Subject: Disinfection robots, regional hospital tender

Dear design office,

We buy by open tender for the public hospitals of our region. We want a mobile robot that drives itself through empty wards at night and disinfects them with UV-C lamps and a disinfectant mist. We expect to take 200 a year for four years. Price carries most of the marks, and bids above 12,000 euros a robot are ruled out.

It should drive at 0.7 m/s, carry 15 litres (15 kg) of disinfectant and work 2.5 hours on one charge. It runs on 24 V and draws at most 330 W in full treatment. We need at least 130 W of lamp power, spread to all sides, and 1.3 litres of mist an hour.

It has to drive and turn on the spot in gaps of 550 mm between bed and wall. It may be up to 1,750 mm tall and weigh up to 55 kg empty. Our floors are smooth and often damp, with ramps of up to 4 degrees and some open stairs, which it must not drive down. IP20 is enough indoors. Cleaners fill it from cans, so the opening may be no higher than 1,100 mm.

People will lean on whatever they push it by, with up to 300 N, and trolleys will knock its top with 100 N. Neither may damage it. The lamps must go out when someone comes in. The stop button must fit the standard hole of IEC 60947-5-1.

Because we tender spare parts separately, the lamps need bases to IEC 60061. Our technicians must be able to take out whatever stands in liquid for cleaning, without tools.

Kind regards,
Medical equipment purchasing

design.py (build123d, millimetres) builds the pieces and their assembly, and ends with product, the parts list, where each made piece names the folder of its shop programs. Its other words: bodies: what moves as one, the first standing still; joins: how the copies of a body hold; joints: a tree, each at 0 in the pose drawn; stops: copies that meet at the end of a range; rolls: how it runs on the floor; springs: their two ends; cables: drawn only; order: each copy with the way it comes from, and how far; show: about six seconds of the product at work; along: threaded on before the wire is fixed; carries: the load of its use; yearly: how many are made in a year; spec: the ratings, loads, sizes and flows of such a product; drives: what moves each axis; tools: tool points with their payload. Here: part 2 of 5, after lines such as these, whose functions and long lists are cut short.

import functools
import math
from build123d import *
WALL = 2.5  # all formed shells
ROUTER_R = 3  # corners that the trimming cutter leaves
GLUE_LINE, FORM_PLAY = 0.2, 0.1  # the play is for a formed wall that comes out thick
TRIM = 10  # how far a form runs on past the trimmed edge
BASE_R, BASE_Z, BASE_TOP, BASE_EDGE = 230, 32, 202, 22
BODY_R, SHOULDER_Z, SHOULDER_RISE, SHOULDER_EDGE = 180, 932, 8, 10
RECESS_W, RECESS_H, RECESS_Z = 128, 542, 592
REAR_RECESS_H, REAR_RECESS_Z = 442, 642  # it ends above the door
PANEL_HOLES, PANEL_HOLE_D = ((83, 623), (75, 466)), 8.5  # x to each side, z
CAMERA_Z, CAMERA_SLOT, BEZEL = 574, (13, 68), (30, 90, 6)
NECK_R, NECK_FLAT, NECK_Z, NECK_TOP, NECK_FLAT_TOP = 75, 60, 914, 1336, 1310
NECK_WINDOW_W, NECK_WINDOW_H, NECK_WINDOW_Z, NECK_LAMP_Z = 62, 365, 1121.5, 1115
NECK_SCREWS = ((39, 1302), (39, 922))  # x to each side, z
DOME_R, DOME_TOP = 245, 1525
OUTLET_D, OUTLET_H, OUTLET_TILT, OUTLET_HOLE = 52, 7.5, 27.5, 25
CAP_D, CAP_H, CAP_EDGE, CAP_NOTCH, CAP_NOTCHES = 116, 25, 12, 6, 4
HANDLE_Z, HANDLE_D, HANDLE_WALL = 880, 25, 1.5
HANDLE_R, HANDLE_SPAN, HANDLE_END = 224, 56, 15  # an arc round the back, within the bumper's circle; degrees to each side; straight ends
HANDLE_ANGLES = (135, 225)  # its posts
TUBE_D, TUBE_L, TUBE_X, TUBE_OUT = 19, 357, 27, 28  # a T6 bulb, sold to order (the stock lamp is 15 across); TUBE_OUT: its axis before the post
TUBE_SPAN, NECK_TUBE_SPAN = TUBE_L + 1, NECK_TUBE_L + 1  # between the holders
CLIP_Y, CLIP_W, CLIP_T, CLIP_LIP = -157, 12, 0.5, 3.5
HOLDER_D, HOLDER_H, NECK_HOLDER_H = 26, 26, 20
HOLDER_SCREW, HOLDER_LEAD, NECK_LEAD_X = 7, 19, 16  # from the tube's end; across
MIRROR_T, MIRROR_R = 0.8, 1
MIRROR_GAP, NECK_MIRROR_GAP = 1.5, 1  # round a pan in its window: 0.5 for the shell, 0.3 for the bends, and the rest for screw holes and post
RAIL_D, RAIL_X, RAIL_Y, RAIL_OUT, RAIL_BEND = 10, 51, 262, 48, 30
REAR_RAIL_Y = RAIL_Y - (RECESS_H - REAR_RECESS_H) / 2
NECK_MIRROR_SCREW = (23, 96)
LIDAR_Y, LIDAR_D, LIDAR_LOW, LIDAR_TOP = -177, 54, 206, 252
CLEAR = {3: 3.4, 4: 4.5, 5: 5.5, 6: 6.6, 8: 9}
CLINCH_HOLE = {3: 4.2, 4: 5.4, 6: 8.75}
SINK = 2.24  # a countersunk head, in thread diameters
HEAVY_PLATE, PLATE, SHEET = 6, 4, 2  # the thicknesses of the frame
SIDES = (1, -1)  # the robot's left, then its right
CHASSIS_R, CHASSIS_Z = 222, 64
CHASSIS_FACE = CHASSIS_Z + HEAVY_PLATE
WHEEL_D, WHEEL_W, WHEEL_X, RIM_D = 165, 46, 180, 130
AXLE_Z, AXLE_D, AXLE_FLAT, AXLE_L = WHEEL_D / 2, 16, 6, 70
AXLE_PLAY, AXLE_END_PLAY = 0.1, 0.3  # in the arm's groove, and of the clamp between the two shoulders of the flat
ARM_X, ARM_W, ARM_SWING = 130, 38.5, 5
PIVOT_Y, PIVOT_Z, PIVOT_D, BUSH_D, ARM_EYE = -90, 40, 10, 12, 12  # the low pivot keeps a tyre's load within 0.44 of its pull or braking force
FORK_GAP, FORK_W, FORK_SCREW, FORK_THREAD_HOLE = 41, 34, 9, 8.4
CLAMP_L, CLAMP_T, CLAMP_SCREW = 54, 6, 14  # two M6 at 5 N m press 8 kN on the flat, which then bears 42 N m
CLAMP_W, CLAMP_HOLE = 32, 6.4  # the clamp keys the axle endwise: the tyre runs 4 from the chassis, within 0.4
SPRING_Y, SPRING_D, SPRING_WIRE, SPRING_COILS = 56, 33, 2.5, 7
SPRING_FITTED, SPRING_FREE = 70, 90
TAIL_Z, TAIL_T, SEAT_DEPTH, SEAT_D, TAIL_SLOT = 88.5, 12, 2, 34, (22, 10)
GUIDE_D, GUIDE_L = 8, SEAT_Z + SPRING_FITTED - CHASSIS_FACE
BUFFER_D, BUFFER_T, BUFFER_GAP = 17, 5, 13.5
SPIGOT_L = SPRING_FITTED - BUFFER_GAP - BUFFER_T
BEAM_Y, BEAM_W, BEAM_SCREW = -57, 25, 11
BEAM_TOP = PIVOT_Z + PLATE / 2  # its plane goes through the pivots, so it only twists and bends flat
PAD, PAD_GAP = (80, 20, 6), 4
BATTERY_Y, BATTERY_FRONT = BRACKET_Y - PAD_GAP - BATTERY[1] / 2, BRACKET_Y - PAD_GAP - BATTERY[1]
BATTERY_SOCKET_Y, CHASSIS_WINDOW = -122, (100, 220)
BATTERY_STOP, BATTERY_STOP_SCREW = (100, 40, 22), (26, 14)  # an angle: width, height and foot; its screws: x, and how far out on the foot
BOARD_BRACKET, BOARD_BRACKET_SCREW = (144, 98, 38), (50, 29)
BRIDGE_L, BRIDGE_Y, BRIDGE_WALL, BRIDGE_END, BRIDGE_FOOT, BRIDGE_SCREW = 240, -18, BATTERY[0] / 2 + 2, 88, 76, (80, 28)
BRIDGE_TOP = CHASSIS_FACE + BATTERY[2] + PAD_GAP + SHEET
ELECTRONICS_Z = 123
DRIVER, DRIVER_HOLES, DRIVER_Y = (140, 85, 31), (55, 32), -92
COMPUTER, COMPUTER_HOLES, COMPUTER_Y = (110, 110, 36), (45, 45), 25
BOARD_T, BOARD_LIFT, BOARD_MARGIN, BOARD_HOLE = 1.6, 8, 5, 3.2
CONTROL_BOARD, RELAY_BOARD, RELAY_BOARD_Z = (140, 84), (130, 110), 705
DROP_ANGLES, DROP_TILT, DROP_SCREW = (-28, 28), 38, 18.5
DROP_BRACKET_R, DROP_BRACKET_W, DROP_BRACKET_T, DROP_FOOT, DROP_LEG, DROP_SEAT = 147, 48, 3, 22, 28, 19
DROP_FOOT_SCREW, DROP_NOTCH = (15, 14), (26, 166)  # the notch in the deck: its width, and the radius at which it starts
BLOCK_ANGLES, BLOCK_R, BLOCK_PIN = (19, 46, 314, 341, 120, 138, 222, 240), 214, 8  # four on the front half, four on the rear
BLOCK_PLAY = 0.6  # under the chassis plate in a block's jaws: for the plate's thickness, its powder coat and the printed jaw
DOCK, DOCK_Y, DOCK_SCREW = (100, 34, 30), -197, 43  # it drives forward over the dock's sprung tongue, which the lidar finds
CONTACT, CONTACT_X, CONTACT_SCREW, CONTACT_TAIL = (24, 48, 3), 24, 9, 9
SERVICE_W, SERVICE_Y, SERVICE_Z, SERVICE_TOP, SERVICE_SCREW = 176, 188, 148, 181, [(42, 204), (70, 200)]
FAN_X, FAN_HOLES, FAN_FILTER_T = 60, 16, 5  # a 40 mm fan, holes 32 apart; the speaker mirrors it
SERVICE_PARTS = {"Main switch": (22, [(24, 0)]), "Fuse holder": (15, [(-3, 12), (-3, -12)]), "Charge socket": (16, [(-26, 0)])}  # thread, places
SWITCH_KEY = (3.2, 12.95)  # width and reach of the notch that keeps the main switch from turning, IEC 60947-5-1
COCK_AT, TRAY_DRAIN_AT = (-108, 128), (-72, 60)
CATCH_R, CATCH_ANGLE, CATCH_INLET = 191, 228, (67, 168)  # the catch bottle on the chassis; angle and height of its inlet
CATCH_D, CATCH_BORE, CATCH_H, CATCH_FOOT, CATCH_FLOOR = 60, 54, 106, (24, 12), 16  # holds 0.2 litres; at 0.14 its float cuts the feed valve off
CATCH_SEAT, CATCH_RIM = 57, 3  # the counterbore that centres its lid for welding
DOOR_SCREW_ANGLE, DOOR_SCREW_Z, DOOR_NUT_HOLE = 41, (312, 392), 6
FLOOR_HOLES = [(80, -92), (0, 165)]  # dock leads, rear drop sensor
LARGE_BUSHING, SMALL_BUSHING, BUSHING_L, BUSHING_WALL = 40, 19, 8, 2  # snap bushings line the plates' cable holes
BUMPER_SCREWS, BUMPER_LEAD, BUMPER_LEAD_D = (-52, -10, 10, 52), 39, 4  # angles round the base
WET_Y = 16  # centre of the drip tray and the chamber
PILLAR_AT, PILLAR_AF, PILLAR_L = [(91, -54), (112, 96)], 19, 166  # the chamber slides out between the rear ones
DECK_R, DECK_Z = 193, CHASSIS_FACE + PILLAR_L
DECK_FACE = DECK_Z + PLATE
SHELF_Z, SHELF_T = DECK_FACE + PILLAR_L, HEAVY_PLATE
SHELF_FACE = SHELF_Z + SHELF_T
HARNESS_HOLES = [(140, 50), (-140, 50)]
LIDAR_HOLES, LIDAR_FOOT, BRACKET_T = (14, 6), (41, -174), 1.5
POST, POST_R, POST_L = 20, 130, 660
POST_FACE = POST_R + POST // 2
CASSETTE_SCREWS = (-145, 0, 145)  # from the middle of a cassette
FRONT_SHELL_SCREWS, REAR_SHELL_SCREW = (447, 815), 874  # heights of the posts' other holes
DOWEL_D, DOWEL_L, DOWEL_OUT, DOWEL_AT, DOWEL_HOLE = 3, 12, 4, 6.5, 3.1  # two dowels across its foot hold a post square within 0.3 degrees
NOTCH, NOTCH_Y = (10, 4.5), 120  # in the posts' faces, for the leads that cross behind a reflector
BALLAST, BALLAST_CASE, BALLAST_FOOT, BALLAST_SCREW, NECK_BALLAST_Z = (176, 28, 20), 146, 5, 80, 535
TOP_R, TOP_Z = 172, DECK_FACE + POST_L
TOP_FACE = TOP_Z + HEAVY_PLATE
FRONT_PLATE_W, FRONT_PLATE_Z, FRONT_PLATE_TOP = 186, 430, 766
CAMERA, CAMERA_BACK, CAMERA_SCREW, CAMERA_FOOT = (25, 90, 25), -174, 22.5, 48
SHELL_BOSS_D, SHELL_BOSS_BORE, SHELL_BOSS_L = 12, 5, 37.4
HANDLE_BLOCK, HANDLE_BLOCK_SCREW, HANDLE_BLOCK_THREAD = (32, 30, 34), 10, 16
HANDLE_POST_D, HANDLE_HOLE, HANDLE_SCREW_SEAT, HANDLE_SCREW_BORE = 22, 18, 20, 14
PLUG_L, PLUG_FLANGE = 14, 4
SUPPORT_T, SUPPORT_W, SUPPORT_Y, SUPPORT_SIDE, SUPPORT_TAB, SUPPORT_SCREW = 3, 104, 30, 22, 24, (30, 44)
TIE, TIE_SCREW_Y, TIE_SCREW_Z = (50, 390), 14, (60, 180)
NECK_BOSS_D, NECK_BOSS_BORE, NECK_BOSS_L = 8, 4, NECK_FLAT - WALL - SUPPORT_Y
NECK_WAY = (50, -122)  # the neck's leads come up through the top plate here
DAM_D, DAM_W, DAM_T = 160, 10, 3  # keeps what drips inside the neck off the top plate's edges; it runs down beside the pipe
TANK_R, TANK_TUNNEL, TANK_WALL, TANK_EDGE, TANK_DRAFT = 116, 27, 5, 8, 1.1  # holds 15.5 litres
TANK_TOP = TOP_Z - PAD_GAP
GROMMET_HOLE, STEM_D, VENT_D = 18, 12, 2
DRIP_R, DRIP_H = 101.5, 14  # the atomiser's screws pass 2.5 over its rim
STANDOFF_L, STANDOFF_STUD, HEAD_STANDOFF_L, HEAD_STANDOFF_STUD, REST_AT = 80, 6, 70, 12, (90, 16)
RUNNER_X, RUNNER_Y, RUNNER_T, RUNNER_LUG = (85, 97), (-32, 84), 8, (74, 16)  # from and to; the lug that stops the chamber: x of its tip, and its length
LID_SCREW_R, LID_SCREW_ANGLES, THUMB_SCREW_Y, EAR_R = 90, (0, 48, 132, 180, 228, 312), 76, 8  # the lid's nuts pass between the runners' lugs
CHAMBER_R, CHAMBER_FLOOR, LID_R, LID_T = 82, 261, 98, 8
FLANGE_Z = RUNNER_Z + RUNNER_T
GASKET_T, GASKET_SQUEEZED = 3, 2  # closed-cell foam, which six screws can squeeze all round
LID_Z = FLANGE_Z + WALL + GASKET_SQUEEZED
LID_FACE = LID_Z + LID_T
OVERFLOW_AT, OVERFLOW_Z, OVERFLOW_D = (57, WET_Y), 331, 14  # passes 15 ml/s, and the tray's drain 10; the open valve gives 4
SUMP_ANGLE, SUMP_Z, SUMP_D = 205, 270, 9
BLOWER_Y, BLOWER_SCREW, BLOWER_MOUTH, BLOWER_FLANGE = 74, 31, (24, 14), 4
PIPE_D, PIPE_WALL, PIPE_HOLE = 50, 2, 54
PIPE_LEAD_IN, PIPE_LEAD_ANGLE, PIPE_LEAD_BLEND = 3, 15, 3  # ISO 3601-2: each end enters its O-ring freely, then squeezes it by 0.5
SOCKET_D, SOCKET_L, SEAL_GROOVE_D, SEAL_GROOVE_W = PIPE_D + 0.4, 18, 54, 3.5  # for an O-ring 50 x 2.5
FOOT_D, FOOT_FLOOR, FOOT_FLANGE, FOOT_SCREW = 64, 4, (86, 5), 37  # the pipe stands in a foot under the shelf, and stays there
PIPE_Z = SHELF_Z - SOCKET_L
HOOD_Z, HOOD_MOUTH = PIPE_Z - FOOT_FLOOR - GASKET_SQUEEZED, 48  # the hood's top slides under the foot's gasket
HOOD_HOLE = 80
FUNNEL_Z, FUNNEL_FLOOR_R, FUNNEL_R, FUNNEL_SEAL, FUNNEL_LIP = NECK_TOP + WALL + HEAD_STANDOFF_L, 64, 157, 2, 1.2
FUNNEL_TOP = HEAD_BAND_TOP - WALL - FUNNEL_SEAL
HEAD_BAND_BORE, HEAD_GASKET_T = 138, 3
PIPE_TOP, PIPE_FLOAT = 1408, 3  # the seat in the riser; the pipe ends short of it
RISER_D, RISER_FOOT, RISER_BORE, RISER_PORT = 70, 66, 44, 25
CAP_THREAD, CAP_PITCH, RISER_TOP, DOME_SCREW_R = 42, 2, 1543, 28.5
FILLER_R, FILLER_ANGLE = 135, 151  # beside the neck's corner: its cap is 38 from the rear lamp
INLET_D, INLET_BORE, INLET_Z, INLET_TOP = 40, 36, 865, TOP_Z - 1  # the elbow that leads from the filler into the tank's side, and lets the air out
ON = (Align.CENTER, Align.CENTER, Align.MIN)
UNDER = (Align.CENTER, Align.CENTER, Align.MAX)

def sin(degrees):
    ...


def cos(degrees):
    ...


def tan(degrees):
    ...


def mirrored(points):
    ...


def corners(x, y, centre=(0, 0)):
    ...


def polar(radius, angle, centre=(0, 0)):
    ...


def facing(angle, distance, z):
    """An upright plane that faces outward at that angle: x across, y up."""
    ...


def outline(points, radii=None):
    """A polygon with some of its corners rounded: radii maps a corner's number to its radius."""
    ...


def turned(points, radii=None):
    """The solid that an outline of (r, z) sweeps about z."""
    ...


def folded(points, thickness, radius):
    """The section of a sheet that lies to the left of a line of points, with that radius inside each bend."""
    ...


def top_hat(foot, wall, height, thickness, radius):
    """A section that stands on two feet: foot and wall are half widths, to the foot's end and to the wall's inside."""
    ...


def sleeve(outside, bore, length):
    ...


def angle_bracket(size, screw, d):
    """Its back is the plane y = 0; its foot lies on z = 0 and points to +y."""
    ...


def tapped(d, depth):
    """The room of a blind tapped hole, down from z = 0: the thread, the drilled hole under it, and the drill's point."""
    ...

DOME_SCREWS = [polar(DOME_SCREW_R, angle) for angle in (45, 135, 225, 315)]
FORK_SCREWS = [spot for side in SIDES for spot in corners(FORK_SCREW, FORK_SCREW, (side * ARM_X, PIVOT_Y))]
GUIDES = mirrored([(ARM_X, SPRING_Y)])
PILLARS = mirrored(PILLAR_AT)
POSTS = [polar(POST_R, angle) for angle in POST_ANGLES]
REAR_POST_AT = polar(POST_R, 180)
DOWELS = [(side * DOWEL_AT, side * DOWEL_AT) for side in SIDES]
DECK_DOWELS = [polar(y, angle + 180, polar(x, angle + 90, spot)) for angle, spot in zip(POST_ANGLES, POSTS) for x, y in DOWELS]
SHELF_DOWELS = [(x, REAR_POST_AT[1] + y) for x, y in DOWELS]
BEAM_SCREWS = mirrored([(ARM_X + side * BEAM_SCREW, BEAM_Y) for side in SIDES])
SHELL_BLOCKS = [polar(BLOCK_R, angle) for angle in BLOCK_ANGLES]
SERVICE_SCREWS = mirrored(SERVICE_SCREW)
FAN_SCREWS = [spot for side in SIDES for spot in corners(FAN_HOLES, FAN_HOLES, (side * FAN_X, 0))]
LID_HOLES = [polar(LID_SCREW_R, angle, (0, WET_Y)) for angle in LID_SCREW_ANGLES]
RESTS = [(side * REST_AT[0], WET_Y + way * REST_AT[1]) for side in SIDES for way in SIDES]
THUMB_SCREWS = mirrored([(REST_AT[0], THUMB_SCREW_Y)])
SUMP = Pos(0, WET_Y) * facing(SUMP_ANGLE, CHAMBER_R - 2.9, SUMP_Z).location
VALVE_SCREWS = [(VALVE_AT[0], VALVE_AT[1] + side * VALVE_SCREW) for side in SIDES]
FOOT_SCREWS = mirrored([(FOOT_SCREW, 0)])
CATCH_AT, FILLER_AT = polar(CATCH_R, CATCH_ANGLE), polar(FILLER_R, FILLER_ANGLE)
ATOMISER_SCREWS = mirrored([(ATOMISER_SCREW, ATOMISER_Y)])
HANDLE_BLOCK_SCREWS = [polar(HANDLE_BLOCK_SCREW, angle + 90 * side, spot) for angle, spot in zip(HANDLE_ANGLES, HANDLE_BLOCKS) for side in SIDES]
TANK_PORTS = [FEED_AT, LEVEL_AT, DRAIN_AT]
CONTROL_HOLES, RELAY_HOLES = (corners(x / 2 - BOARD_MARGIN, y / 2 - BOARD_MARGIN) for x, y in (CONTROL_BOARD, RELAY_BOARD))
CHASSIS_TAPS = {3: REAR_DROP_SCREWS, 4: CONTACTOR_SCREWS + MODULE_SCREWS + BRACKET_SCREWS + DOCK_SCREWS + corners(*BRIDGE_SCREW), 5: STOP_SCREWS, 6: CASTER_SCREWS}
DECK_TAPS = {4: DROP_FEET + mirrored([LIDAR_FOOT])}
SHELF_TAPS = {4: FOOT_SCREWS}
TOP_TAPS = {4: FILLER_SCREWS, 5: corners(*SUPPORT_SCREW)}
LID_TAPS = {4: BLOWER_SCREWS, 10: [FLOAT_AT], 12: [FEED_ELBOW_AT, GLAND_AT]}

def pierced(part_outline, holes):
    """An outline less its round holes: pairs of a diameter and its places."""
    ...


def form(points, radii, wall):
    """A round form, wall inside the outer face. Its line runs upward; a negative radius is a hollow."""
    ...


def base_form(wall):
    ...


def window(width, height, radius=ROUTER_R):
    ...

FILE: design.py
def make_shell_block():
    """Bonded inside the base shell. Its jaws take the chassis plate's rim, whose face is z = 0, and its pin seats in a slot there."""
    back, lip, low = BLOCK_R - CHASSIS_R - 1, 8, -HEAVY_PLATE - BLOCK_PLAY
    jaws = outline([(-30, -11), (lip, -11), (lip, low - 1), (lip - 1, low), (back, low), (back, 0), (lip - 1, 0), (lip, 1), (lip, 10), (-30, 10)])
    with BuildPart() as part:
        extrude(Plane.YZ * jaws, 13, both=True)
        add(base_form(WALL).translate((0, BLOCK_R, -CHASSIS_FACE)), mode=Mode.INTERSECT)
        Cylinder(BLOCK_PIN / 2, -low, align=UNDER)
    return part.part


def make_shell_boss():
    return sleeve(SHELL_BOSS_D, SHELL_BOSS_BORE, SHELL_BOSS_L)


def make_neck_boss():
    return sleeve(NECK_BOSS_D, NECK_BOSS_BORE, NECK_BOSS_L)


# The handle's ends: each place's z runs on out of the tube.
HANDLE_ENDS = [Rot(0, 0, side * HANDLE_SPAN) * Plane((-side * HANDLE_END, HANDLE_R, 0), z_dir=(-side, 0, 0)).location for side in SIDES]
HANDLE_HOLES = [facing(angle, HANDLE_R + HANDLE_D / 2, 0) for angle in HANDLE_ANGLES]


def make_handle():
    bends = [polar(HANDLE_R, 180 + side * HANDLE_SPAN) for side in SIDES]
    with BuildPart() as part:
        with BuildLine() as path:
            Line(HANDLE_ENDS[0].position, bends[0])
            ThreePointArc(bends[0], (0, HANDLE_R), bends[1])
            Line(bends[1], HANDLE_ENDS[1].position)
        with BuildSketch(HANDLE_ENDS[0]):
            Circle(HANDLE_D / 2)
            Circle(HANDLE_D / 2 - HANDLE_WALL, mode=Mode.SUBTRACT)
        sweep(path=path.wire())
        with Locations(*HANDLE_HOLES):
            Hole(HANDLE_HOLE / 2, HANDLE_D + 2)
    return part.part


# The plug's z = 0 is its outer face.
PLUG_LINE, PLUG_EDGE = [(HANDLE_D / 2, 0), (HANDLE_D / 2, PLUG_FLANGE), (10.95, PLUG_FLANGE), (10.95, PLUG_L - 1), (9.95, PLUG_L)], 3


def make_handle_plug():
    with BuildPart() as part:
        add(turned([(0, 0), *PLUG_LINE, (0, PLUG_L)], {1: PLUG_EDGE}))
    return part.part


# The post's z = 0 seats on its block. Its spigot goes through the tube and is welded on both sides.
HANDLE_SHOULDER, HANDLE_POST_L = HANDLE_R - HANDLE_D / 2 - TOP_R - 0.3, HANDLE_R + HANDLE_D / 2 - TOP_R
HANDLE_POST_LINE = [(HANDLE_POST_D / 2, 0), (HANDLE_POST_D / 2, HANDLE_SHOULDER), (HANDLE_HOLE / 2 - 0.05, HANDLE_SHOULDER)]
HANDLE_POST_LINE += [(HANDLE_HOLE / 2 - 0.05, HANDLE_POST_L - 0.5), (HANDLE_HOLE / 2 - 0.55, HANDLE_POST_L)]


def make_handle_post():
    with BuildPart() as part:
        add(turned([(0, 0), *HANDLE_POST_LINE, (0, HANDLE_POST_L)]))
        with Locations((0, 0, HANDLE_POST_L)):
            CounterBoreHole(CLEAR[8] / 2, HANDLE_SCREW_BORE / 2, HANDLE_POST_L - HANDLE_SCREW_SEAT)
    return part.part


def make_handle_block():
    """Hangs under the top plate at z = 0."""
    with BuildPart() as part:
        Box(*HANDLE_BLOCK, align=UNDER)
        with Locations(*mirrored([(HANDLE_BLOCK_SCREW, 0)])):
            add(tapped(6, HANDLE_BLOCK_THREAD), mode=Mode.SUBTRACT)
        with Locations(facing(0, 0, HANDLE_Z - TOP_Z)):
            Hole(4)
    return part.part


# ---------------------------------------------------------------- chassis and suspension, all
def make_chassis_plate():
    well_x, well_y, arm_x = WHEEL_X - WHEEL_W / 2 - 4, WHEEL_D / 2 + 6.5, ARM_X - 23
    front, rear = PIVOT_Y + 22, SPRING_Y - 17
    well = [(250, -well_y), (250, well_y), (well_x, well_y), (well_x, rear), (arm_x, rear), (arm_x, front), (well_x, front), (well_x, -well_y)]
    with BuildSketch() as shape:
        Circle(CHASSIS_R)
        for side in SIDES:
            add(outline([(side * x, y) for x, y in well], dict.fromkeys(range(2, 8), 5)), mode=Mode.SUBTRACT)
        with Locations(*[(x, y + math.copysign(20, y)) for x, y in SHELL_BLOCKS]):
            SlotCenterToCenter(40, BLOCK_PIN + 0.3, rotation=90, mode=Mode.SUBTRACT)
        with Locations(Rot(0, 0, BUMPER_LEAD) * Pos(0, -CHASSIS_R)):
            SlotOverall(40, 10, rotation=90, mode=Mode.SUBTRACT)  # the bumper's lead comes up here
        fillet([v for v in shape.vertices() if abs(math.hypot(v.X, v.Y) - CHASSIS_R) < 0.01], 1.5)
        with Locations((0, BATTERY_Y)):
            RectangleRounded(*CHASSIS_WINDOW, 20, mode=Mode.SUBTRACT)
    holes = [*CHASSIS_TAPS.items(), (CLEAR[4], SERVICE_SCREWS + FORK_SCREWS), (CLEAR[5], GUIDES), (CLEAR[8], PILLARS), (SMALL_BUSHING, FLOOR_HOLES)]
    holes += [(STEM_D + 0.5, [CATCH_AT])]
    with BuildPart() as part:
        extrude(pierced(shape.sketch, holes), HEAVY_PLATE)
    return part.part


ARM_TOP, ARM_BOTTOM = AXLE_Z + AXLE_FLAT - 0.5, AXLE_Z - 16.5  # the clamp plate bears on the axle's flat, 0.5 above the arm
ARM_TAPS, ARM_CHAMFER = [(0, side * CLAMP_SCREW) for side in SIDES], 0.5
ARM_NOSE, BEAM_TAPS = BEAM_TOP + 12, mirrored([(BEAM_SCREW, BEAM_Y)])  # the top of the arm over pivot and beam


def arm_outline():
    """The swing arm from the side, as (y, z) from the axle."""
    low, end, clamp, heel = PIVOT_Z - ARM_EYE, SPRING_Y + 20, CLAMP_L / 2, BEAM_Y + BEAM_W / 2
    points = [(PIVOT_Y - ARM_EYE, low), (PIVOT_Y + 8, low), (PIVOT_Y + 14, BEAM_TOP), (heel + 5, BEAM_TOP), (3 - clamp, ARM_BOTTOM), (clamp - 3, ARM_BOTTOM)]
    points += [(clamp + 11, TAIL_Z), (end, TAIL_Z), (end, TAIL_Z + TAIL_T), (clamp + 9, TAIL_Z + TAIL_T), (clamp + 4, ARM_TOP), (-clamp - 7, ARM_TOP)]
    points += [(heel - 3, ARM_NOSE), (PIVOT_Y - ARM_EYE, ARM_NOSE)]
    with BuildSketch() as sketch:
        add(outline([(y, z - AXLE_Z) for y, z in points], dict(enumerate((11, 6, 6.5, 6, 6.5, 6, 6.5, 2, 2, 2, 6.5, 8, 6.5, 11)))))
        with Locations((0, 10 + AXLE_PLAY / 2)):  # the axle lies on the groove's floor
            SlotCenterToCenter(20, AXLE_D + AXLE_PLAY, rotation=90, mode=Mode.SUBTRACT)
        fillet(sketch.vertices().sort_by_distance((0, ARM_TOP - AXLE_Z, 0))[:2], 1)
    return sketch.sketch


def tail_slot():
    """The spring guide's way through the tail, for the arm's whole swing."""
    with BuildSketch() as sketch:
        with Locations((0, SPRING_Y)):
            SlotOverall(*TAIL_SLOT, rotation=90)
    return sketch.sketch


def make_swing_arm():
    with BuildPart() as part:
        extrude(Plane.YZ * arm_outline(), ARM_W / 2, both=True)
        with Locations(*[Plane((side * ARM_W / 2, PIVOT_Y, PIVOT_Z - AXLE_Z), z_dir=(side, 0, 0)) for side in SIDES]):
            Hole(BUSH_D / 2, ARM_W)
            Cone(BUSH_D / 2, BUSH_D / 2 + ARM_CHAMFER, ARM_CHAMFER, align=UNDER, mode=Mode.SUBTRACT)
        with Locations(*ARM_TAPS):
            Hole(3)
        with Locations((0, SPRING_Y, TAIL_Z + TAIL_T - AXLE_Z)):
            Hole(SEAT_D / 2, SEAT_DEPTH)
        extrude(tail_slot(), TAIL_Z + TAIL_T - AXLE_Z, dir=(0, 0, 1), mode=Mode.SUBTRACT)
        with Locations(*BEAM_TAPS):
            Hole(2.5)
    return part.part


def make_twist_beam():
    """A leaf of hardened and tempered spring strip, 44 to 48 HRC."""
    with BuildPart() as part:
        extrude(pierced(Pos(0, BEAM_Y) * window(2 * ARM_X + ARM_W, BEAM_W), [(CLEAR[5], BEAM_SCREWS)]), PLATE)
    return part.part


def make_axle_clamp():
    with BuildPart() as part:
        extrude(pierced(window(CLAMP_W, CLAMP_L, 5), [(CLAMP_HOLE, ARM_TAPS)]), CLAMP_T)
    return part.part


def make_pivot_fork():
    """It hangs under the chassis plate at z = 0. The shoulder of the pivot bolt goes through the leg at +x and seats on the other."""
    x, eye = FORK_GAP / 2 + PLATE, CHASSIS_Z - PIVOT_Z
    with BuildPart() as part:
        extrude(Plane.XZ * folded([(-x, eye + 13), (-x, 0), (x, 0), (x, eye + 13)], PLATE, PLATE), FORK_W / 2, both=True)
        fillet(part.edges().filter_by(Axis.X).group_by(Axis.Z)[-1], 8)
        for side, d in zip(SIDES, (PIVOT_D, FORK_THREAD_HOLE)):
            with Locations(facing(90 * side, x, eye)):
                Hole(d / 2, 2 * PLATE)
        with Locations(*corners(FORK_SCREW, FORK_SCREW)):
            Hole(2)
    return part.part


GUIDE_THREAD, GUIDE_CHAMFER = 14, 0.5


def make_spring_guide():
    with BuildPart() as part:
        Cylinder(GUIDE_D / 2, GUIDE_L, align=ON)
        chamfer(part.edges().filter_by(GeomType.CIRCLE), GUIDE_CHAMFER)
        with Locations(Pos(0, 0, GUIDE_L), Rot(180, 0, 0)):
            add(tapped(5, GUIDE_THREAD), mode=Mode.SUBTRACT)
    return part.part


# z = 0 is the face that the spring bears on; the spigot points up
SPRING_PILOT = SPRING_D / 2 - SPRING_WIRE - 0.5
SPRING_CAP_LINE = [(SEAT_D / 2, -PLATE), (SEAT_D / 2, 0), (SPRING_PILOT, 0), (SPRING_PILOT, 3), (SPRING_PILOT - 1, 4), (BUFFER_D / 2, 4), (BUFFER_D / 2, SPIGOT_L - 1), (BUFFER_D / 2 - 1, SPIGOT_L)]
SPRING_CAP_BORE = GUIDE_D + 0.2


def make_spring_cap():
    with BuildPart() as part:
        add(turned([(0, -PLATE), *SPRING_CAP_LINE, (0, SPIGOT_L)]))
        Cylinder(SPRING_CAP_BORE / 2, SPIGOT_L, align=ON, mode=Mode.SUBTRACT)
        Hole(CLEAR[5] / 2)
    return part.part


def make_spring():
    return sleeve(SPRING_D, SPRING_D - 2 * SPRING_WIRE, SPRING_FITTED)


def make_buffer():
    return sleeve(BUFFER_D, GUIDE_D + 0.2, BUFFER_T)


def make_battery_stop():
    return angle_bracket(BATTERY_STOP, BATTERY_STOP_SCREW, 5)


def make_board_bracket():
    """The battery's rear stop; it carries the control board."""
    with BuildPart() as part:
        add(angle_bracket(BOARD_BRACKET, BOARD_BRACKET_SCREW, 4))
        with Locations(facing(180, 0, ELECTRONICS_Z - CHASSIS_FACE)):
            with Locations(*CONTROL_HOLES):
                Hole(CLINCH_HOLE[3] / 2, 5)
    return part.part


def make_foam_pad():
    with BuildPart() as part:
        extrude(window(*PAD[:2], 2), PAD[2])
    return part.part


def make_electronics_bridge():
    """A tunnel that guides the battery and holds it down; the motor driver and the computer stand on top."""
    height = BRIDGE_TOP - CHASSIS_FACE
    section = Plane.XZ * top_hat(BRIDGE_END, BRIDGE_WALL, height, SHEET, SHEET)
    with BuildPart() as part:
        extrude(Pos(0, BRIDGE_Y) * section, BRIDGE_L / 2, both=True)
        split(bisect_by=Plane.XY.offset(3 * SHEET))
        extrude(section, BRIDGE_FOOT / 2, both=True)
        fillet([e for e in part.edges().filter_by(Axis.Z) if abs(e.center().X) > BRIDGE_END - 1], 5)
        with Locations(*corners(*BRIDGE_SCREW), *corners(*COMPUTER_HOLES, (0, COMPUTER_Y)), *corners(*DRIVER_HOLES, (0, DRIVER_Y))):
            Hole(CLEAR[4] / 2)
    return part.part


def make_service_panel():
    """A channel behind the base shell's window; its flanges follow the shell."""
    height = SERVICE_TOP - CHASSIS_FACE
    line = [(BASE_R, height), (SERVICE_Y - SHEET, height), (SERVICE_Y - SHEET, 0), (BASE_R, 0)]
    with BuildPart() as part:
        extrude(Plane.YZ * folded(line, SHEET, SHEET), SERVICE_W / 2, both=True)
        Cylinder(CHASSIS_R, height, align=ON, mode=Mode.INTERSECT)
        with Locations(*SERVICE_SCREWS):
            Hole(CLINCH_HOLE[4] / 2, 5)
        with BuildSketch(facing(180, SERVICE_Y, SERVICE_Z - CHASSIS_FACE)):
            for thread, places in SERVICE_PARTS.values():
                with Locations(*places):
                    Circle(thread / 2 + 0.15)
            with Locations(*SERVICE_PARTS["Main switch"][1]):
                Rectangle(*SWITCH_KEY, align=(Align.CENTER, Align.MIN))
            with Locations(*FAN_SCREWS):
                Circle(CLEAR[3] / 2)
            for up, length in ((-12, 22), (-6, 32), (0, 36), (6, 32), (12, 22)):
                with Locations(*mirrored([(FAN_X, up)])):
                    SlotOverall(length, 3.5)
        extrude(amount=-SHEET, mode=Mode.SUBTRACT)
    return part.part


CONTACT_SCREWS = corners(CONTACT_X, CONTACT_SCREW)
CONTACT_HOLES, DOCK_THREAD = [(0, side * CONTACT_SCREW) for side in SIDES], 11


def make_dock_block():
    """z = 0 lies against the chassis plate, and the contacts on the far face."""
    with BuildPart() as part:
        Box(*DOCK, align=ON)
        with Locations(*[(side * DOCK_SCREW, 0, DOCK[2]) for side in SIDES]):
            CounterSinkHole(CLEAR[4] / 2, SINK * 2, counter_sink_angle=90)
        with Locations(*[(*spot, DOCK[2]) for spot in CONTACT_SCREWS]):
            add(tapped(3, DOCK_THREAD), mode=Mode.SUBTRACT)
    return part.part


def make_dock_contact():
    """Its tail stands out behind the block, and the lead is soldered to it."""
    with BuildPart() as part:
        extrude(Pos(0, -CONTACT_TAIL) * window(*CONTACT[:2]), CONTACT[2])
        with Locations(*[(*spot, CONTACT[2]) for spot in CONTACT_HOLES]):
            CounterSinkHole(CLEAR[3] / 2, SINK * 1.5, counter_sink_angle=90)
    return part.part


def board(size, holes):
    with BuildPart() as part:
        extrude(pierced(window(*size), [(BOARD_HOLE, holes)]), BOARD_T)
    return part.part


def make_control_board():
    return board(CONTROL_BOARD, CONTROL_HOLES)


def make_relay_board():
    return board(RELAY_BOARD, RELAY_HOLES)


# ---------------------------------------------------------------- frame of the body and the neck, all
PILLAR_THREAD, POST_THREAD, TOP_SCREW_HOLE = 20, 14, 6.4


def make_pillar():
    with BuildPart() as part:
        with BuildSketch():
            RegularPolygon(PILLAR_AF / 2, 6, major_radius=False)
        extrude(amount=PILLAR_L)
        with Locations(Pos(0, 0, PILLAR_L), Rot(180, 0, 0)):
            add(tapped(8, PILLAR_THREAD), mode=Mode.SUBTRACT)
    return part.part

def make_deck():
    with BuildSketch() as shape:
        Circle(DECK_R)
        with Locations((0, LIDAR_Y - 20)):
            SlotCenterToCenter(40, LIDAR_D + 2, rotation=90, mode=Mode.SUBTRACT)
        with Locations(*[Rot(0, 0, angle) * Pos(0, -DROP_NOTCH[1] - 20) for angle in DROP_ANGLES]):
            RectangleRounded(DROP_NOTCH[0], 40, 3, mode=Mode.SUBTRACT)
        fillet([v for v in shape.vertices() if v.Y < -1 and abs(math.hypot(v.X, v.Y) - DECK_R) < 0.01], 3)
    holes = [*DECK_TAPS.items(), (CLEAR[8], PILLARS), (CLEAR[6], POSTS), (STEM_D + 0.5, [TRAY_DRAIN_AT]), (16.5, [COCK_AT])]
    holes += [(LARGE_BUSHING, HARNESS_HOLES), (CLEAR[4], RESTS + VALVE_SCREWS), (DOWEL_HOLE, DECK_DOWELS)]
    with BuildPart() as part:
        extrude(pierced(shape.sketch, holes), PLATE)
    return part.part


def make_lidar_bracket():
    height, y = LIDAR_TOP - DECK_FACE + BRACKET_T, LIDAR_FOOT[1] - LIDAR_Y
    with BuildPart() as part:
        extrude(Plane.XZ * top_hat(LIDAR_FOOT[0] + 8, LIDAR_D / 2 + 2, height, BRACKET_T, BRACKET_T), 12.5, both=True)
        fillet([e for e in part.edges().filter_by(Axis.Z) if abs(e.center().X) > LIDAR_FOOT[0]], 7)
        with Locations(*corners(*LIDAR_HOLES)):
            Hole(CLEAR[3] / 2)
        with Locations(*mirrored([(LIDAR_FOOT[0], y)])):
            Hole(CLEAR[4] / 2)
    return part.part


# A drop sensor's seat on its bracket, whose bend is on the x axis; z is the way it looks.
DROP_FACE = Plane((0, -DROP_SEAT * sin(DROP_TILT), DROP_SEAT * cos(DROP_TILT)), x_dir=(1, 0, 0), z_dir=(0, -cos(DROP_TILT), -sin(DROP_TILT)))


def make_drop_bracket():
    line = [(-DROP_LEG * sin(DROP_TILT), DROP_LEG * cos(DROP_TILT)), (0, 0), (DROP_FOOT, 0)]
    with BuildPart() as part:
        extrude(Plane.YZ * folded(line, DROP_BRACKET_T, DROP_BRACKET_T), DROP_BRACKET_W / 2, both=True)
        fillet(part.edges().filter_by(Axis.Z).group_by(Axis.Y)[-1], 4)
        with Locations(*mirrored([DROP_FOOT_SCREW])):
            Hole(CLEAR[4] / 2, 5)
        with Locations(DROP_FACE):
            with Locations(*mirrored([(DROP_SCREW, 0)])):
                Hole(1.5, 5)
    return part.part


POST_SCREWS = [*(RECESS_Z + up for up in CASSETTE_SCREWS), FRONT_SHELL_SCREWS[1]]
REAR_POST_SCREWS = [*(REAR_RECESS_Z + up for up in CASSETTE_SCREWS), REAR_SHELL_SCREW]
DOWEL_DEPTH = DOWEL_L - DOWEL_OUT + 2


def post(foot, middle, screws):
    """Reaches from that height to the top plate. Its face toward -y carries the front plate, or a reflector with that middle."""
    r = DOWEL_D / 2
    with BuildPart() as part:
        Box(POST, POST, TOP_Z - foot, align=ON)
        with Locations(Pos(0, 0, TOP_Z - foot), Rot(180, 0, 0)):
            add(tapped(6, POST_THREAD), mode=Mode.SUBTRACT)
        with Locations(*DOWELS):
            add(turned([(0, 0), (r, 0), (r, DOWEL_DEPTH), (0, DOWEL_DEPTH + 0.6 * r)]), mode=Mode.SUBTRACT)
        with Locations(*[facing(0, 0, z - foot) for z in screws]):
            Hole(2, POST)
        with Locations(*[facing(0, POST / 2, middle + side * NOTCH_Y - foot) for side in SIDES]):
            Box(POST, *NOTCH, align=UNDER, mode=Mode.SUBTRACT)
    return part.part


def make_post():
    return post(DECK_FACE, RECESS_Z, POST_SCREWS)


def make_rear_post():
    return post(SHELF_FACE, REAR_RECESS_Z, REAR_POST_SCREWS)


def make_tank_shelf():
    """A disc that passes between the posts, with an ear to each rear pillar and to the rear post."""
    radius = POST_R - POST / 2 - 2
    with BuildSketch() as shape:
        Circle(radius)
        for x, y in PILLARS[2:]:
            SlotCenterPoint((0.75 * x, 0.75 * y), (x, y), 32)
        with Locations((0, POST_FACE - 16)):
            RectangleRounded(36, 40, 6)
        fillet([v for v in shape.vertices() if v.Y > 1 and abs(math.hypot(v.X, v.Y) - radius) < 0.01], 10)
    holes = [*SHELF_TAPS.items(), (PIPE_HOLE, [(0, 0)]), (32, TANK_PORTS), (CLEAR[6], [REAR_POST_AT]), (DOWEL_HOLE, SHELF_DOWELS)]
    with BuildPart() as part:
        extrude(pierced(shape.sketch, holes), SHELF_T)
        with Locations(*[(x, y, SHELF_T) for x, y in PILLARS]):
            CounterSinkHole(CLEAR[8] / 2, SINK * 4, counter_sink_angle=90)
    return part.part


def make_top_plate():
    with BuildSketch() as shape:
        Circle(TOP_R)
        with Locations((0, -POST_FACE - 8)):
            Rectangle(2 * TOP_R, 50, align=(Align.CENTER, Align.MAX), mode=Mode.SUBTRACT)
    holes = [*TOP_TAPS.items(), (CLEAR[6], HANDLE_BLOCK_SCREWS), (PIPE_HOLE, [(0, 0)]), (INLET_BORE + 1, [FILLER_AT]), (SMALL_BUSHING, mirrored([NECK_WAY]))]
    with BuildPart() as part:
        extrude(pierced(shape.sketch, holes), HEAVY_PLATE)
        with Locations(*[(x, y, HEAVY_PLATE) for x, y in (*POSTS, REAR_POST_AT)]):
            CounterSinkHole(TOP_SCREW_HOLE / 2, SINK * 3, counter_sink_angle=90)
    return part.part


def make_neck_dam():
    return sleeve(DAM_D + 2 * DAM_W, DAM_D, DAM_T)


FRONT_NUTS = mirrored([*PANEL_HOLES, (CAMERA_FOOT, CAMERA_Z)])
FRONT_STANDOFFS = [(x, RELAY_BOARD_Z + y) for x, y in RELAY_HOLES]
FRONT_SCREWS = [(0, z) for z in POST_SCREWS[1:3]]
NECK_BALLAST_SCREWS = corners(TUBE_X, BALLAST_SCREW, (0, NECK_BALLAST_Z))


def make_front_plate():
    """Carries the relay board, the camera, the grey panel and the neck's ballasts; y is the height above the floor."""
    x = FRONT_PLATE_W / 2
    shape = outline([(-x, FRONT_PLATE_Z), (x, FRONT_PLATE_Z), (x, FRONT_PLATE_TOP), (-x, FRONT_PLATE_TOP)], dict.fromkeys(range(4), 6))
    holes = [(CLINCH_HOLE[4], FRONT_NUTS), (CLINCH_HOLE[3], FRONT_STANDOFFS), (CLEAR[4], FRONT_SCREWS + NECK_BALLAST_SCREWS), (SHELL_BOSS_D + 2, [(0, FRONT_SHELL_SCREWS[0])])]
    with BuildPart() as part:
        extrude(pierced(shape, holes), SHEET)
    return part.part


def make_camera_bracket():
    height = -CAMERA_BACK - POST_FACE - SHEET
    with BuildPart() as part:
        extrude(Plane.XZ * top_hat(CAMERA_FOOT + 8, 19, height, BRACKET_T, BRACKET_T), CAMERA_SCREW + 7.5, both=True)
        fillet([e for e in part.edges().filter_by(Axis.Z) if abs(e.center().X) > CAMERA_FOOT], 5)
        with Locations(*[(0, side * CAMERA_SCREW) for side in SIDES]):
            Hole(CLEAR[3] / 2)
        with Locations(*mirrored([(CAMERA_FOOT, 0)])):
            Hole(CLEAR[4] / 2)
    return part.part


NECK_HOLDER_SCREWS = [(0, (NECK_TUBE_SPAN + NECK_HOLDER_H) / 2), (0, CLIP_Y)]  # of the holder and the clip
NECK_LEAD = (NECK_LEAD_X, NECK_HOLDER_SCREWS[0][1])
TIE_SCREWS = [spot for z in TIE_SCREW_Z for spot in corners(TIE_SCREW_Y, z)]
SUPPORT_TAPS = corners(*NECK_MIRROR_SCREW) + [(x, z - NECK_LAMP_Z) for x, z in mirrored(NECK_SCREWS)]


def make_neck_support():
    """A channel behind the neck's reflector, with a tab at each end. Its face is z = 0; y is up, from the lamp's middle."""
    x, low, high, bend = SUPPORT_W / 2, TOP_FACE - NECK_LAMP_Z, NECK_TOP - FORM_PLAY - NECK_LAMP_Z, 2 * SUPPORT_T
    channel = folded([(x, -SUPPORT_SIDE), (x, 0), (-x, 0), (-x, -SUPPORT_SIDE)], SUPPORT_T, SUPPORT_T)
    tabs = folded([(low, SUPPORT_TAB), (low, -SUPPORT_T), (high, -SUPPORT_T), (high, SUPPORT_TAB)], SUPPORT_T, SUPPORT_T)
    with BuildPart() as part:
        extrude(Plane.YZ * tabs, x - bend - 2, both=True)
        fillet(part.edges().filter_by(Axis.Y).group_by(Axis.Z)[-1], 6)
        extrude(Plane.XZ.offset(-low - bend - 2) * channel, high - low - 2 * bend - 4, dir=(0, 1, 0))
        for y, d in ((low, CLEAR[5]), (high, CLINCH_HOLE[6])):
            with Locations(*[Plane((side * SUPPORT_SCREW[0], y, SUPPORT_SCREW[1] - SUPPORT_Y), z_dir=(0, 1, 0)) for side in SIDES]):
                Hole(d / 2, 5)
        with Locations(*SUPPORT_TAPS):
            Hole(1.5, 5)
        with Locations(*NECK_HOLDER_SCREWS, NECK_LEAD):
            Hole(5, 5)
        with Locations(*[Plane((0, side * z, TIE_SCREW_Y - SUPPORT_Y), z_dir=(1, 0, 0)) for z in TIE_SCREW_Z for side in SIDES]):
            Hole(2)
    return part.part


def make_neck_tie():
    """Two of these close the channels to a box, whose feet then take a knock on the head as push and pull."""
    with BuildPart() as part:
        extrude(pierced(window(*TIE), [(CLEAR[4], TIE_SCREWS)]), SHEET)
    return part.part


# ---------------------------------------------------------------- lamp cassettes
def mirror_pan(width, length, gap, depth, splay, crown):
    """A mirror-lined pan that fills a window but for a gap: its back on z = 0, wings that spread by splay, and ends whose edge has that radius."""
    x, y, bend = width / 2 - gap, length / 2 - gap, MIRROR_R + MIRROR_T
    back = x - splay
    wings = folded([(-x, depth), (-back, 0), (back, 0), (x, depth)], MIRROR_T, MIRROR_R)
    high = crown - POST_FACE if crown else depth
    ends = folded([(-y, high), (-y, 0), (y, 0), (y, high)], MIRROR_T, MIRROR_R)
    with BuildPart() as part:
        extrude(Plane.YZ * ends, min(back - bend - 0.5, x - ROUTER_R), both=True)
        if crown:
            with Locations((0, 0, -POST_FACE)):
                Cylinder(crown - 0.5, length, rotation=(90, 0, 0), mode=Mode.INTERSECT)
        extrude(Plane.XZ * wings, y - ROUTER_R, both=True)
    return part.part


HOLDER_SCREWS = corners(TUBE_X, TUBE_SPAN / 2 + HOLDER_SCREW)
HOLDER_LEADS = corners(TUBE_X, TUBE_SPAN / 2 + HOLDER_LEAD)
BALLAST_SCREWS = [(TUBE_X, side * BALLAST_SCREW) for side in SIDES]  # behind a tube
LEAD_BUSH_D = 8


def cassette_pan(length, rail):
    with BuildPart() as part:
        add(mirror_pan(RECESS_W, length, MIRROR_GAP, 28.5, 3, BODY_R))
        with Locations(*HOLDER_SCREWS, *BALLAST_SCREWS, *[(0, up) for up in CASSETTE_SCREWS]):
            Hole(CLEAR[4] / 2, 3)
        with Locations(*HOLDER_LEADS):
            Hole(LEAD_BUSH_D / 2 + 0.2, 3)
        with Locations(*corners(RAIL_X, rail)):
            Hole(CLEAR[5] / 2, 3)
    return part.part


def make_body_reflector():
    return cassette_pan(RECESS_H, RAIL_Y)


def make_rear_reflector():
    return cassette_pan(REAR_RECESS_H, REAR_RAIL_Y)


def make_reflector_end():
    """A ramp from the lamp holders up to the rail; y = 0 is the tube's end."""
    top = RAIL_Y - RAIL_D / 2 - 1 - TUBE_SPAN / 2
    with BuildPart() as part:
        extrude(Plane.YZ * folded([(-2, 0), (HOLDER_H + 3, 0), (top, 29)], MIRROR_T, MIRROR_R), 57, both=True)
        with Locations(*mirrored([(TUBE_X, HOLDER_SCREW)])):
            Hole(CLEAR[4] / 2, 3)
        with Locations(*mirrored([(TUBE_X, HOLDER_LEAD)])):
            Hole(LEAD_BUSH_D / 2 + 0.2, 3)
    return part.part


RAIL_LEG, RAIL_THREAD = RAIL_OUT - MIRROR_T - RAIL_BEND, 10


def make_rail():
    top = RAIL_LEG + RAIL_BEND
    with BuildPart() as part:
        with BuildLine(Plane.XZ) as path:
            FilletPolyline((RAIL_X, 0), (RAIL_X, top), (-RAIL_X, top), (-RAIL_X, 0), radius=RAIL_BEND)
        with BuildSketch(Pos(RAIL_X, 0)):
            Circle(RAIL_D / 2)
        sweep(path=path.wire())
        with Locations(*[Pos(side * RAIL_X, 0) * Rot(180, 0, 0) for side in SIDES]):
            add(tapped(5, RAIL_THREAD), mode=Mode.SUBTRACT)
    return part.part


def make_neck_reflector():
    with BuildPart() as part:
        with Locations((0, NECK_WINDOW_Z - NECK_LAMP_Z)):
            add(mirror_pan(NECK_WINDOW_W, NECK_WINDOW_H, NECK_MIRROR_GAP, NECK_FLAT - SUPPORT_Y, 0, None))
        with Locations(*NECK_HOLDER_SCREWS):
            Hole(CLEAR[4] / 2, 3)
        with Locations(NECK_LEAD):
            Hole(LEAD_BUSH_D / 2 + 0.2, 3)
        with Locations(*corners(*NECK_MIRROR_SCREW)):
            Hole(CLEAR[3] / 2, 3)
    return part.part


# ---------------------------------------------------------------- liquid and mist
TANK_MIDDLE = (SHELF_FACE + TANK_TOP) / 2
INLET = facing(FILLER_ANGLE, TANK_R - (INLET_Z - TANK_MIDDLE) * tan(TANK_DRAFT), INLET_Z).location


@functools.cache
def tank_form(wall):
    """A ring round the mist pipe's tunnel, widest at the mould's parting."""
    lean = (TANK_MIDDLE - SHELF_FACE - wall) * tan(TANK_DRAFT)
    out, core, low, high = TANK_R - wall, TANK_TUNNEL + wall, SHELF_FACE + wall, TANK_TOP - wall
    points = [(core + lean, low), (out - lean, low), (out, TANK_MIDDLE), (out - lean, high), (core + lean, high), (core, TANK_MIDDLE)]
    return turned(points, dict.fromkeys((0, 1, 3, 4), TANK_EDGE - wall))


def make_tank():
    with BuildPart() as part:
        add(tank_form(0))
        add(tank_form(TANK_WALL), mode=Mode.SUBTRACT)
        with Locations(*[Pos(*spot, SHELF_FACE) for spot in TANK_PORTS]):
            Hole(GROMMET_HOLE / 2, 2 * TANK_WALL)
        with Locations(INLET):
            Hole(INLET_D / 2, 2 * TANK_WALL)
    return part.part


@functools.cache
def drip_tray_form(wall):
    return form([(0, DECK_FACE), (DRIP_R - 1, DECK_FACE), (DRIP_R + 0.6, DECK_FACE + DRIP_H + TRIM)], {1: WALL + 3}, wall)


def make_drip_tray():
    with BuildPart() as part:
        add(drip_tray_form(0))
        add(drip_tray_form(WALL), mode=Mode.SUBTRACT)
        split(bisect_by=Plane.XY.offset(DECK_FACE + DRIP_H), keep=Keep.BOTTOM)
        with Locations((0, -WET_Y, DECK_FACE)):
            with Locations(*RESTS):
                Hole(CLEAR[4] / 2, 5)
            with Locations(TRAY_DRAIN_AT):
                Hole(STEM_D / 2 + 0.25, 5)
    return part.part


# The catch bottle takes all that the tray drains. Its z = 0 stands on the chassis, where the tap's stem holds it; its inlet is toward -y.
CATCH_TOP = CATCH_H + CATCH_RIM
CATCH_OUTSIDE = [(CATCH_FOOT[0] / 2, 0), (CATCH_FOOT[0] / 2, CATCH_FOOT[1]), (CATCH_D / 2 - 1, CATCH_FOOT[1]), (CATCH_D / 2, CATCH_FOOT[1] + 1), (CATCH_D / 2, CATCH_TOP)]
CATCH_INSIDE = [(CATCH_SEAT / 2, CATCH_TOP), (CATCH_SEAT / 2, CATCH_H), (CATCH_BORE / 2, CATCH_H), (CATCH_BORE / 2, CATCH_FLOOR)]
CATCH_PORT = facing(0, CATCH_D / 2, CATCH_INLET[1] - CHASSIS_FACE).location
CATCH_LID_TAPS, CATCH_VENT = {10: [(0, 0)]}, (3, [(0, 18)])


def make_catch_bottle():
    with BuildPart() as part:
        add(turned([(0, 0), *CATCH_OUTSIDE, *CATCH_INSIDE, (0, CATCH_FLOOR)]))
        Hole(STEM_D / 2)
        with Locations(CATCH_PORT):
            Hole(SUMP_D / 2, 8)
    return part.part


def make_catch_lid():
    with BuildSketch() as shape:
        Circle(CATCH_SEAT / 2 - 0.15)
    with BuildPart() as part:
        extrude(pierced(shape.sketch, [*CATCH_LID_TAPS.items(), CATCH_VENT]), LID_T)
    return part.part


def make_runner():
    """The chamber's flange slides on two of these, from the door to their lugs. z = 0 is its middle."""
    (near, far), (front, rear), (tip, lug) = RUNNER_X, RUNNER_Y, RUNNER_LUG
    points = [(tip, front), (far, front), (far, rear), (near + 2, rear), (near, rear - 6), (near, front + lug), (tip, front + lug)]
    with BuildSketch() as shape:
        add(outline(points, dict.fromkeys((0, 1, 2, 5), 2)))
        with Locations((0, WET_Y)):
            Circle(CHAMBER_R + WALL + 0.1, mode=Mode.SUBTRACT)
    with BuildPart() as part:
        extrude(pierced(shape.sketch, [(4, RESTS[:2] + THUMB_SCREWS[:1])]), RUNNER_T / 2, both=True)
    return part.part


def lid_outline():
    """Of lid, gasket and flange, about the chamber's axis: a disc with an ear for each thumb screw."""
    x, y = REST_AT[0] + EAR_R, THUMB_SCREW_Y + EAR_R - WET_Y
    with BuildSketch() as sketch:
        Circle(LID_R)
        add(outline([(-x, 0), (x, 0), (x, y), (-x, y)], {2: EAR_R, 3: EAR_R}))
        fillet(sketch.vertices().sort_by_distance((0, y, 0))[:2], EAR_R)
    return sketch.sketch


@functools.cache
def chamber_form(wall):
    """A cup and its flange, which runs on past the trimmed edge."""
    points = [(0, CHAMBER_FLOOR), (CHAMBER_R - 4, CHAMBER_FLOOR), (CHAMBER_R, FLANGE_Z), (1.5 * LID_R, FLANGE_Z), (1.5 * LID_R + 1, FLANGE_Z + TRIM)]
    return form(points, {1: 10, 2: -2.5}, wall)


def make_chamber():
    with BuildPart() as part:
        add(chamber_form(0))
        add(chamber_form(WALL), mode=Mode.SUBTRACT)
        extrude(lid_outline(), FLANGE_Z + WALL, mode=Mode.INTERSECT)
        with Locations((0, -WET_Y)):
            with Locations(*LID_HOLES):
                Hole(DOOR_NUT_HOLE / 2, LID_Z)
            with Locations(*THUMB_SCREWS, *ATOMISER_SCREWS):
                Hole(CLEAR[4] / 2, LID_Z)
            for port, d in ((Pos(*OVERFLOW_AT, CHAMBER_FLOOR), OVERFLOW_D), (SUMP, SUMP_D)):
                with Locations(port):
                    Hole(d / 2, 8)
    return part.part


def make_chamber_gasket():
    with BuildPart() as part:
        with BuildSketch():
            with Locations((0, WET_Y)):
                add(lid_outline())
                Circle(CHAMBER_R + 1, mode=Mode.SUBTRACT)
            with Locations(*LID_HOLES, *THUMB_SCREWS):
                Circle(CLEAR[4] / 2, mode=Mode.SUBTRACT)
        extrude(amount=GASKET_T)
    return part.part


def make_chamber_lid():
    with BuildSketch() as shape:
        with Locations((0, WET_Y)):
            add(lid_outline())
        with Locations((0, BLOWER_Y)):
            RectangleRounded(*BLOWER_MOUTH, ROUTER_R, mode=Mode.SUBTRACT)
    with BuildPart() as part:
        extrude(pierced(shape.sketch, [*LID_TAPS.items(), (CLEAR[4], LID_HOLES + THUMB_SCREWS), (HOOD_HOLE, [(0, 0)])]), LID_T)
    return part.part


def seal_groove(z):
    return turned([(0, z - SEAL_GROOVE_W / 2), (SEAL_GROOVE_D / 2, z - SEAL_GROOVE_W / 2), (SEAL_GROOVE_D / 2, z + SEAL_GROOVE_W / 2), (0, z + SEAL_GROOVE_W / 2)])


# Turned pieces: each line is (r, z), mostly rising in z. The hood's z = 0 is the lid's face.
HOOD_TOP, HOOD_LEAD_IN = HOOD_Z - LID_FACE, 2  # both edges of its top are bevelled, to slide under the gasket
HOOD_OUTSIDE = [(HOOD_HOLE / 2 - 0.9, -LID_T), (HOOD_HOLE / 2 - 0.4, 0.5 - LID_T), (HOOD_HOLE / 2 - 0.4, 0), (44, 0), (44, 5)]
HOOD_OUTSIDE += [(FOOT_D / 2 + 3, HOOD_TOP - 12), (FOOT_D / 2 + 3, HOOD_TOP - HOOD_LEAD_IN), (FOOT_D / 2 - 1, HOOD_TOP)]
HOOD_INSIDE = [(36, -LID_T), (36, 5), (HOOD_MOUTH / 2, HOOD_TOP - 6), (HOOD_MOUTH / 2, HOOD_TOP - 1.5), (HOOD_MOUTH / 2 + 2, HOOD_TOP)]


def make_hood():
    with BuildPart() as part:
        add(turned(HOOD_OUTSIDE + HOOD_INSIDE[::-1]))
    return part.part


# The pipe foot's z = 0 is the seat of its socket. Its bore is narrower than the hood's mouth, so what condenses drips past the gasket.
FOOT_SHOULDER, FOOT_SEAL = SOCKET_L - FOOT_FLANGE[1], SOCKET_L / 2
FOOT_OUTSIDE = [(FOOT_D / 2, -FOOT_FLOOR), (FOOT_D / 2, FOOT_SHOULDER), (FOOT_FLANGE[0] / 2, FOOT_SHOULDER), (FOOT_FLANGE[0] / 2, SOCKET_L)]
FOOT_INSIDE = [(RISER_BORE / 2, -FOOT_FLOOR), (RISER_BORE / 2, 0), (SOCKET_D / 2, 0), (SOCKET_D / 2, SOCKET_L - 1), (SOCKET_D / 2 + 0.6, SOCKET_L)]


def make_pipe_foot():
    with BuildPart() as part:
        add(turned(FOOT_OUTSIDE + FOOT_INSIDE[::-1]))
        add(seal_groove(FOOT_SEAL), mode=Mode.SUBTRACT)
        with Locations(*FOOT_SCREWS):
            Hole(CLEAR[4] / 2)
    return part.part


def make_foot_gasket():
    return sleeve(FOOT_D, HOOD_MOUTH, GASKET_T)


PIPE_L, PIPE_TIP_R = PIPE_TOP - PIPE_FLOAT - PIPE_Z, PIPE_D / 2 - PIPE_LEAD_IN * tan(PIPE_LEAD_ANGLE)


def make_mist_pipe():
    """Both ends taper, and are greased with silicone before they go into their O-rings."""
    outside, bore = PIPE_D / 2, PIPE_D / 2 - PIPE_WALL
    end = [(bore, 0), (PIPE_TIP_R, 0), (outside, PIPE_LEAD_IN)]
    with BuildPart() as part:
        add(turned(end + [(r, PIPE_L - z) for r, z in end[::-1]], dict.fromkeys((2, 3), PIPE_LEAD_BLEND)))
    return part.part


@functools.cache
def funnel_form(wall):
    flange = FUNNEL_TOP - WALL
    points = [(0, FUNNEL_Z), (FUNNEL_FLOOR_R, FUNNEL_Z), (HEAD_BAND_BORE - 2, flange), (FUNNEL_R, flange), (FUNNEL_R + 1, FUNNEL_TOP + TRIM)]
    return form(points, {1: 10, 2: -8, 3: WALL + 1}, wall)


def make_funnel():
    with BuildPart() as part:
        add(funnel_form(0))
        add(funnel_form(WALL), mode=Mode.SUBTRACT)
        split(bisect_by=Plane.XY.offset(FUNNEL_TOP + FUNNEL_LIP), keep=Keep.BOTTOM)
        with Locations((0, 0, FUNNEL_Z)):
            Hole(RISER_FOOT / 2 + 0.1, 5)
            with Locations(*corners(*SUPPORT_SCREW)):
                Hole(CLEAR[6] / 2, 5)
    return part.part


def make_head_gasket():
    return sleeve(2 * (FUNNEL_R - 4), 2 * HEAD_BAND_BORE + 6, HEAD_GASKET_T)


# The riser's z = 0 is the seat of its socket.
RISER_SOCKET, RISER_SEAL = SOCKET_L + PIPE_FLOAT, -SOCKET_L / 2 - PIPE_FLOAT
RISER_SHOULDER = round(FUNNEL_Z + FORM_PLAY + WALL - PIPE_TOP, 1)
RISER_CROWN, RISER_END = DOME_TOP - WALL - PIPE_TOP, RISER_TOP - PIPE_TOP
RISER_OUTSIDE = [(RISER_FOOT / 2 - 0.5, -RISER_SOCKET), (RISER_FOOT / 2, 0.5 - RISER_SOCKET), (RISER_FOOT / 2, RISER_SHOULDER), (RISER_D / 2, RISER_SHOULDER), (RISER_D / 2, RISER_CROWN)]
RISER_OUTSIDE += [(CAP_THREAD / 2, RISER_CROWN), (CAP_THREAD / 2, RISER_END - 1), (CAP_THREAD / 2 - 1, RISER_END)]
RISER_STEP = 40
RISER_INSIDE = [(SOCKET_D / 2 + 0.6, -RISER_SOCKET), (SOCKET_D / 2, 1 - RISER_SOCKET), (SOCKET_D / 2, 0), (RISER_BORE / 2, 0)]
RISER_INSIDE += [(RISER_BORE / 2, RISER_STEP), (0, RISER_STEP)]
RISER_PORTS, RISER_THREAD = [facing(angle, RISER_D / 2, RISER_SHOULDER + RISER_PORT / 2 + 0.5) for angle in (0, 90, 180, 270)], 12


def make_riser():
    """Takes the pipe's end, lets the mist out low into the funnel, and carries the dome and the cap. It is solid above its ports: nothing can be poured in."""
    with BuildPart() as part:
        add(turned([*RISER_OUTSIDE, (0, RISER_END), *RISER_INSIDE[::-1]]))
        add(seal_groove(RISER_SEAL), mode=Mode.SUBTRACT)
        with Locations(*RISER_PORTS):
            Hole(RISER_PORT / 2, 20)
        with Locations(*[(*spot, RISER_CROWN) for spot in DOME_SCREWS]):
            add(tapped(4, RISER_THREAD), mode=Mode.SUBTRACT)
    return part.part


CAP_FLOOR = RISER_TOP - DOME_TOP + 1.5  # the cap seats on the dome, and covers its screws
CAP_OUTSIDE = [(CAP_D / 2, 0), (CAP_D / 2, CAP_H), (0, CAP_H)]
CAP_INSIDE = [(36, 0), (36, 3), (CAP_THREAD / 2, 3), (CAP_THREAD / 2, CAP_FLOOR), (0, CAP_FLOOR)]
CAP_RELIEF = (CAP_THREAD + 0.5, 4)
CAP_NOTCH_R = CAP_D / 2 - 7  # where the notches' round ends are centred


def make_top_cap():
    with BuildPart() as part:
        add(turned(CAP_OUTSIDE + CAP_INSIDE[::-1], {1: CAP_EDGE}))
        with Locations((0, 0, CAP_FLOOR)):
            Cylinder(CAP_RELIEF[0] / 2, CAP_RELIEF[1], align=UNDER, mode=Mode.SUBTRACT)
        with BuildSketch(Plane.XY.offset(CAP_H - CAP_EDGE)):
            with PolarLocations(CAP_NOTCH_R + 10, CAP_NOTCHES):
                SlotCenterToCenter(20, CAP_NOTCH)
        extrude(amount=CAP_EDGE, mode=Mode.SUBTRACT)
    return part.part


# The outlet's z = 0 is the dome's outer face. An O-ring seals in the dome's hole, below the lead-in, and a barb snaps behind it.
OUTLET_SEAT, OUTLET_END, OUTLET_SEAL, OUTLET_GROOVE = -0.3, -8, -2, (22.6, 2)
OUTLET_STEM, OUTLET_BARB, OUTLET_CATCH = OUTLET_HOLE - 0.1, OUTLET_HOLE + 0.7, -3
OUTLET_OUTSIDE = [(OUTLET_HOLE / 2 - 0.8, OUTLET_END), (OUTLET_BARB / 2, OUTLET_CATCH - 0.6), (OUTLET_BARB / 2, OUTLET_SEAT), (OUTLET_D / 2, OUTLET_SEAT), (OUTLET_D / 2, OUTLET_H)]
OUTLET_INSIDE = [(10, OUTLET_END), (5, OUTLET_H - 1), (5, OUTLET_H)]
OUTLET_EDGE = 3


def make_outlet():
    root, width = OUTLET_GROOVE
    with BuildPart() as part:
        add(turned(OUTLET_OUTSIDE + OUTLET_INSIDE[::-1], {4: OUTLET_EDGE}))
        with Locations((0, 0, OUTLET_SEAL - width / 2)):
            add(sleeve(OUTLET_D, root, width), mode=Mode.SUBTRACT)
        with Locations((0, 0, OUTLET_CATCH)):
            add(sleeve(OUTLET_D + 2, OUTLET_STEM, OUTLET_SEAT - OUTLET_CATCH), mode=Mode.SUBTRACT)
    return part.part
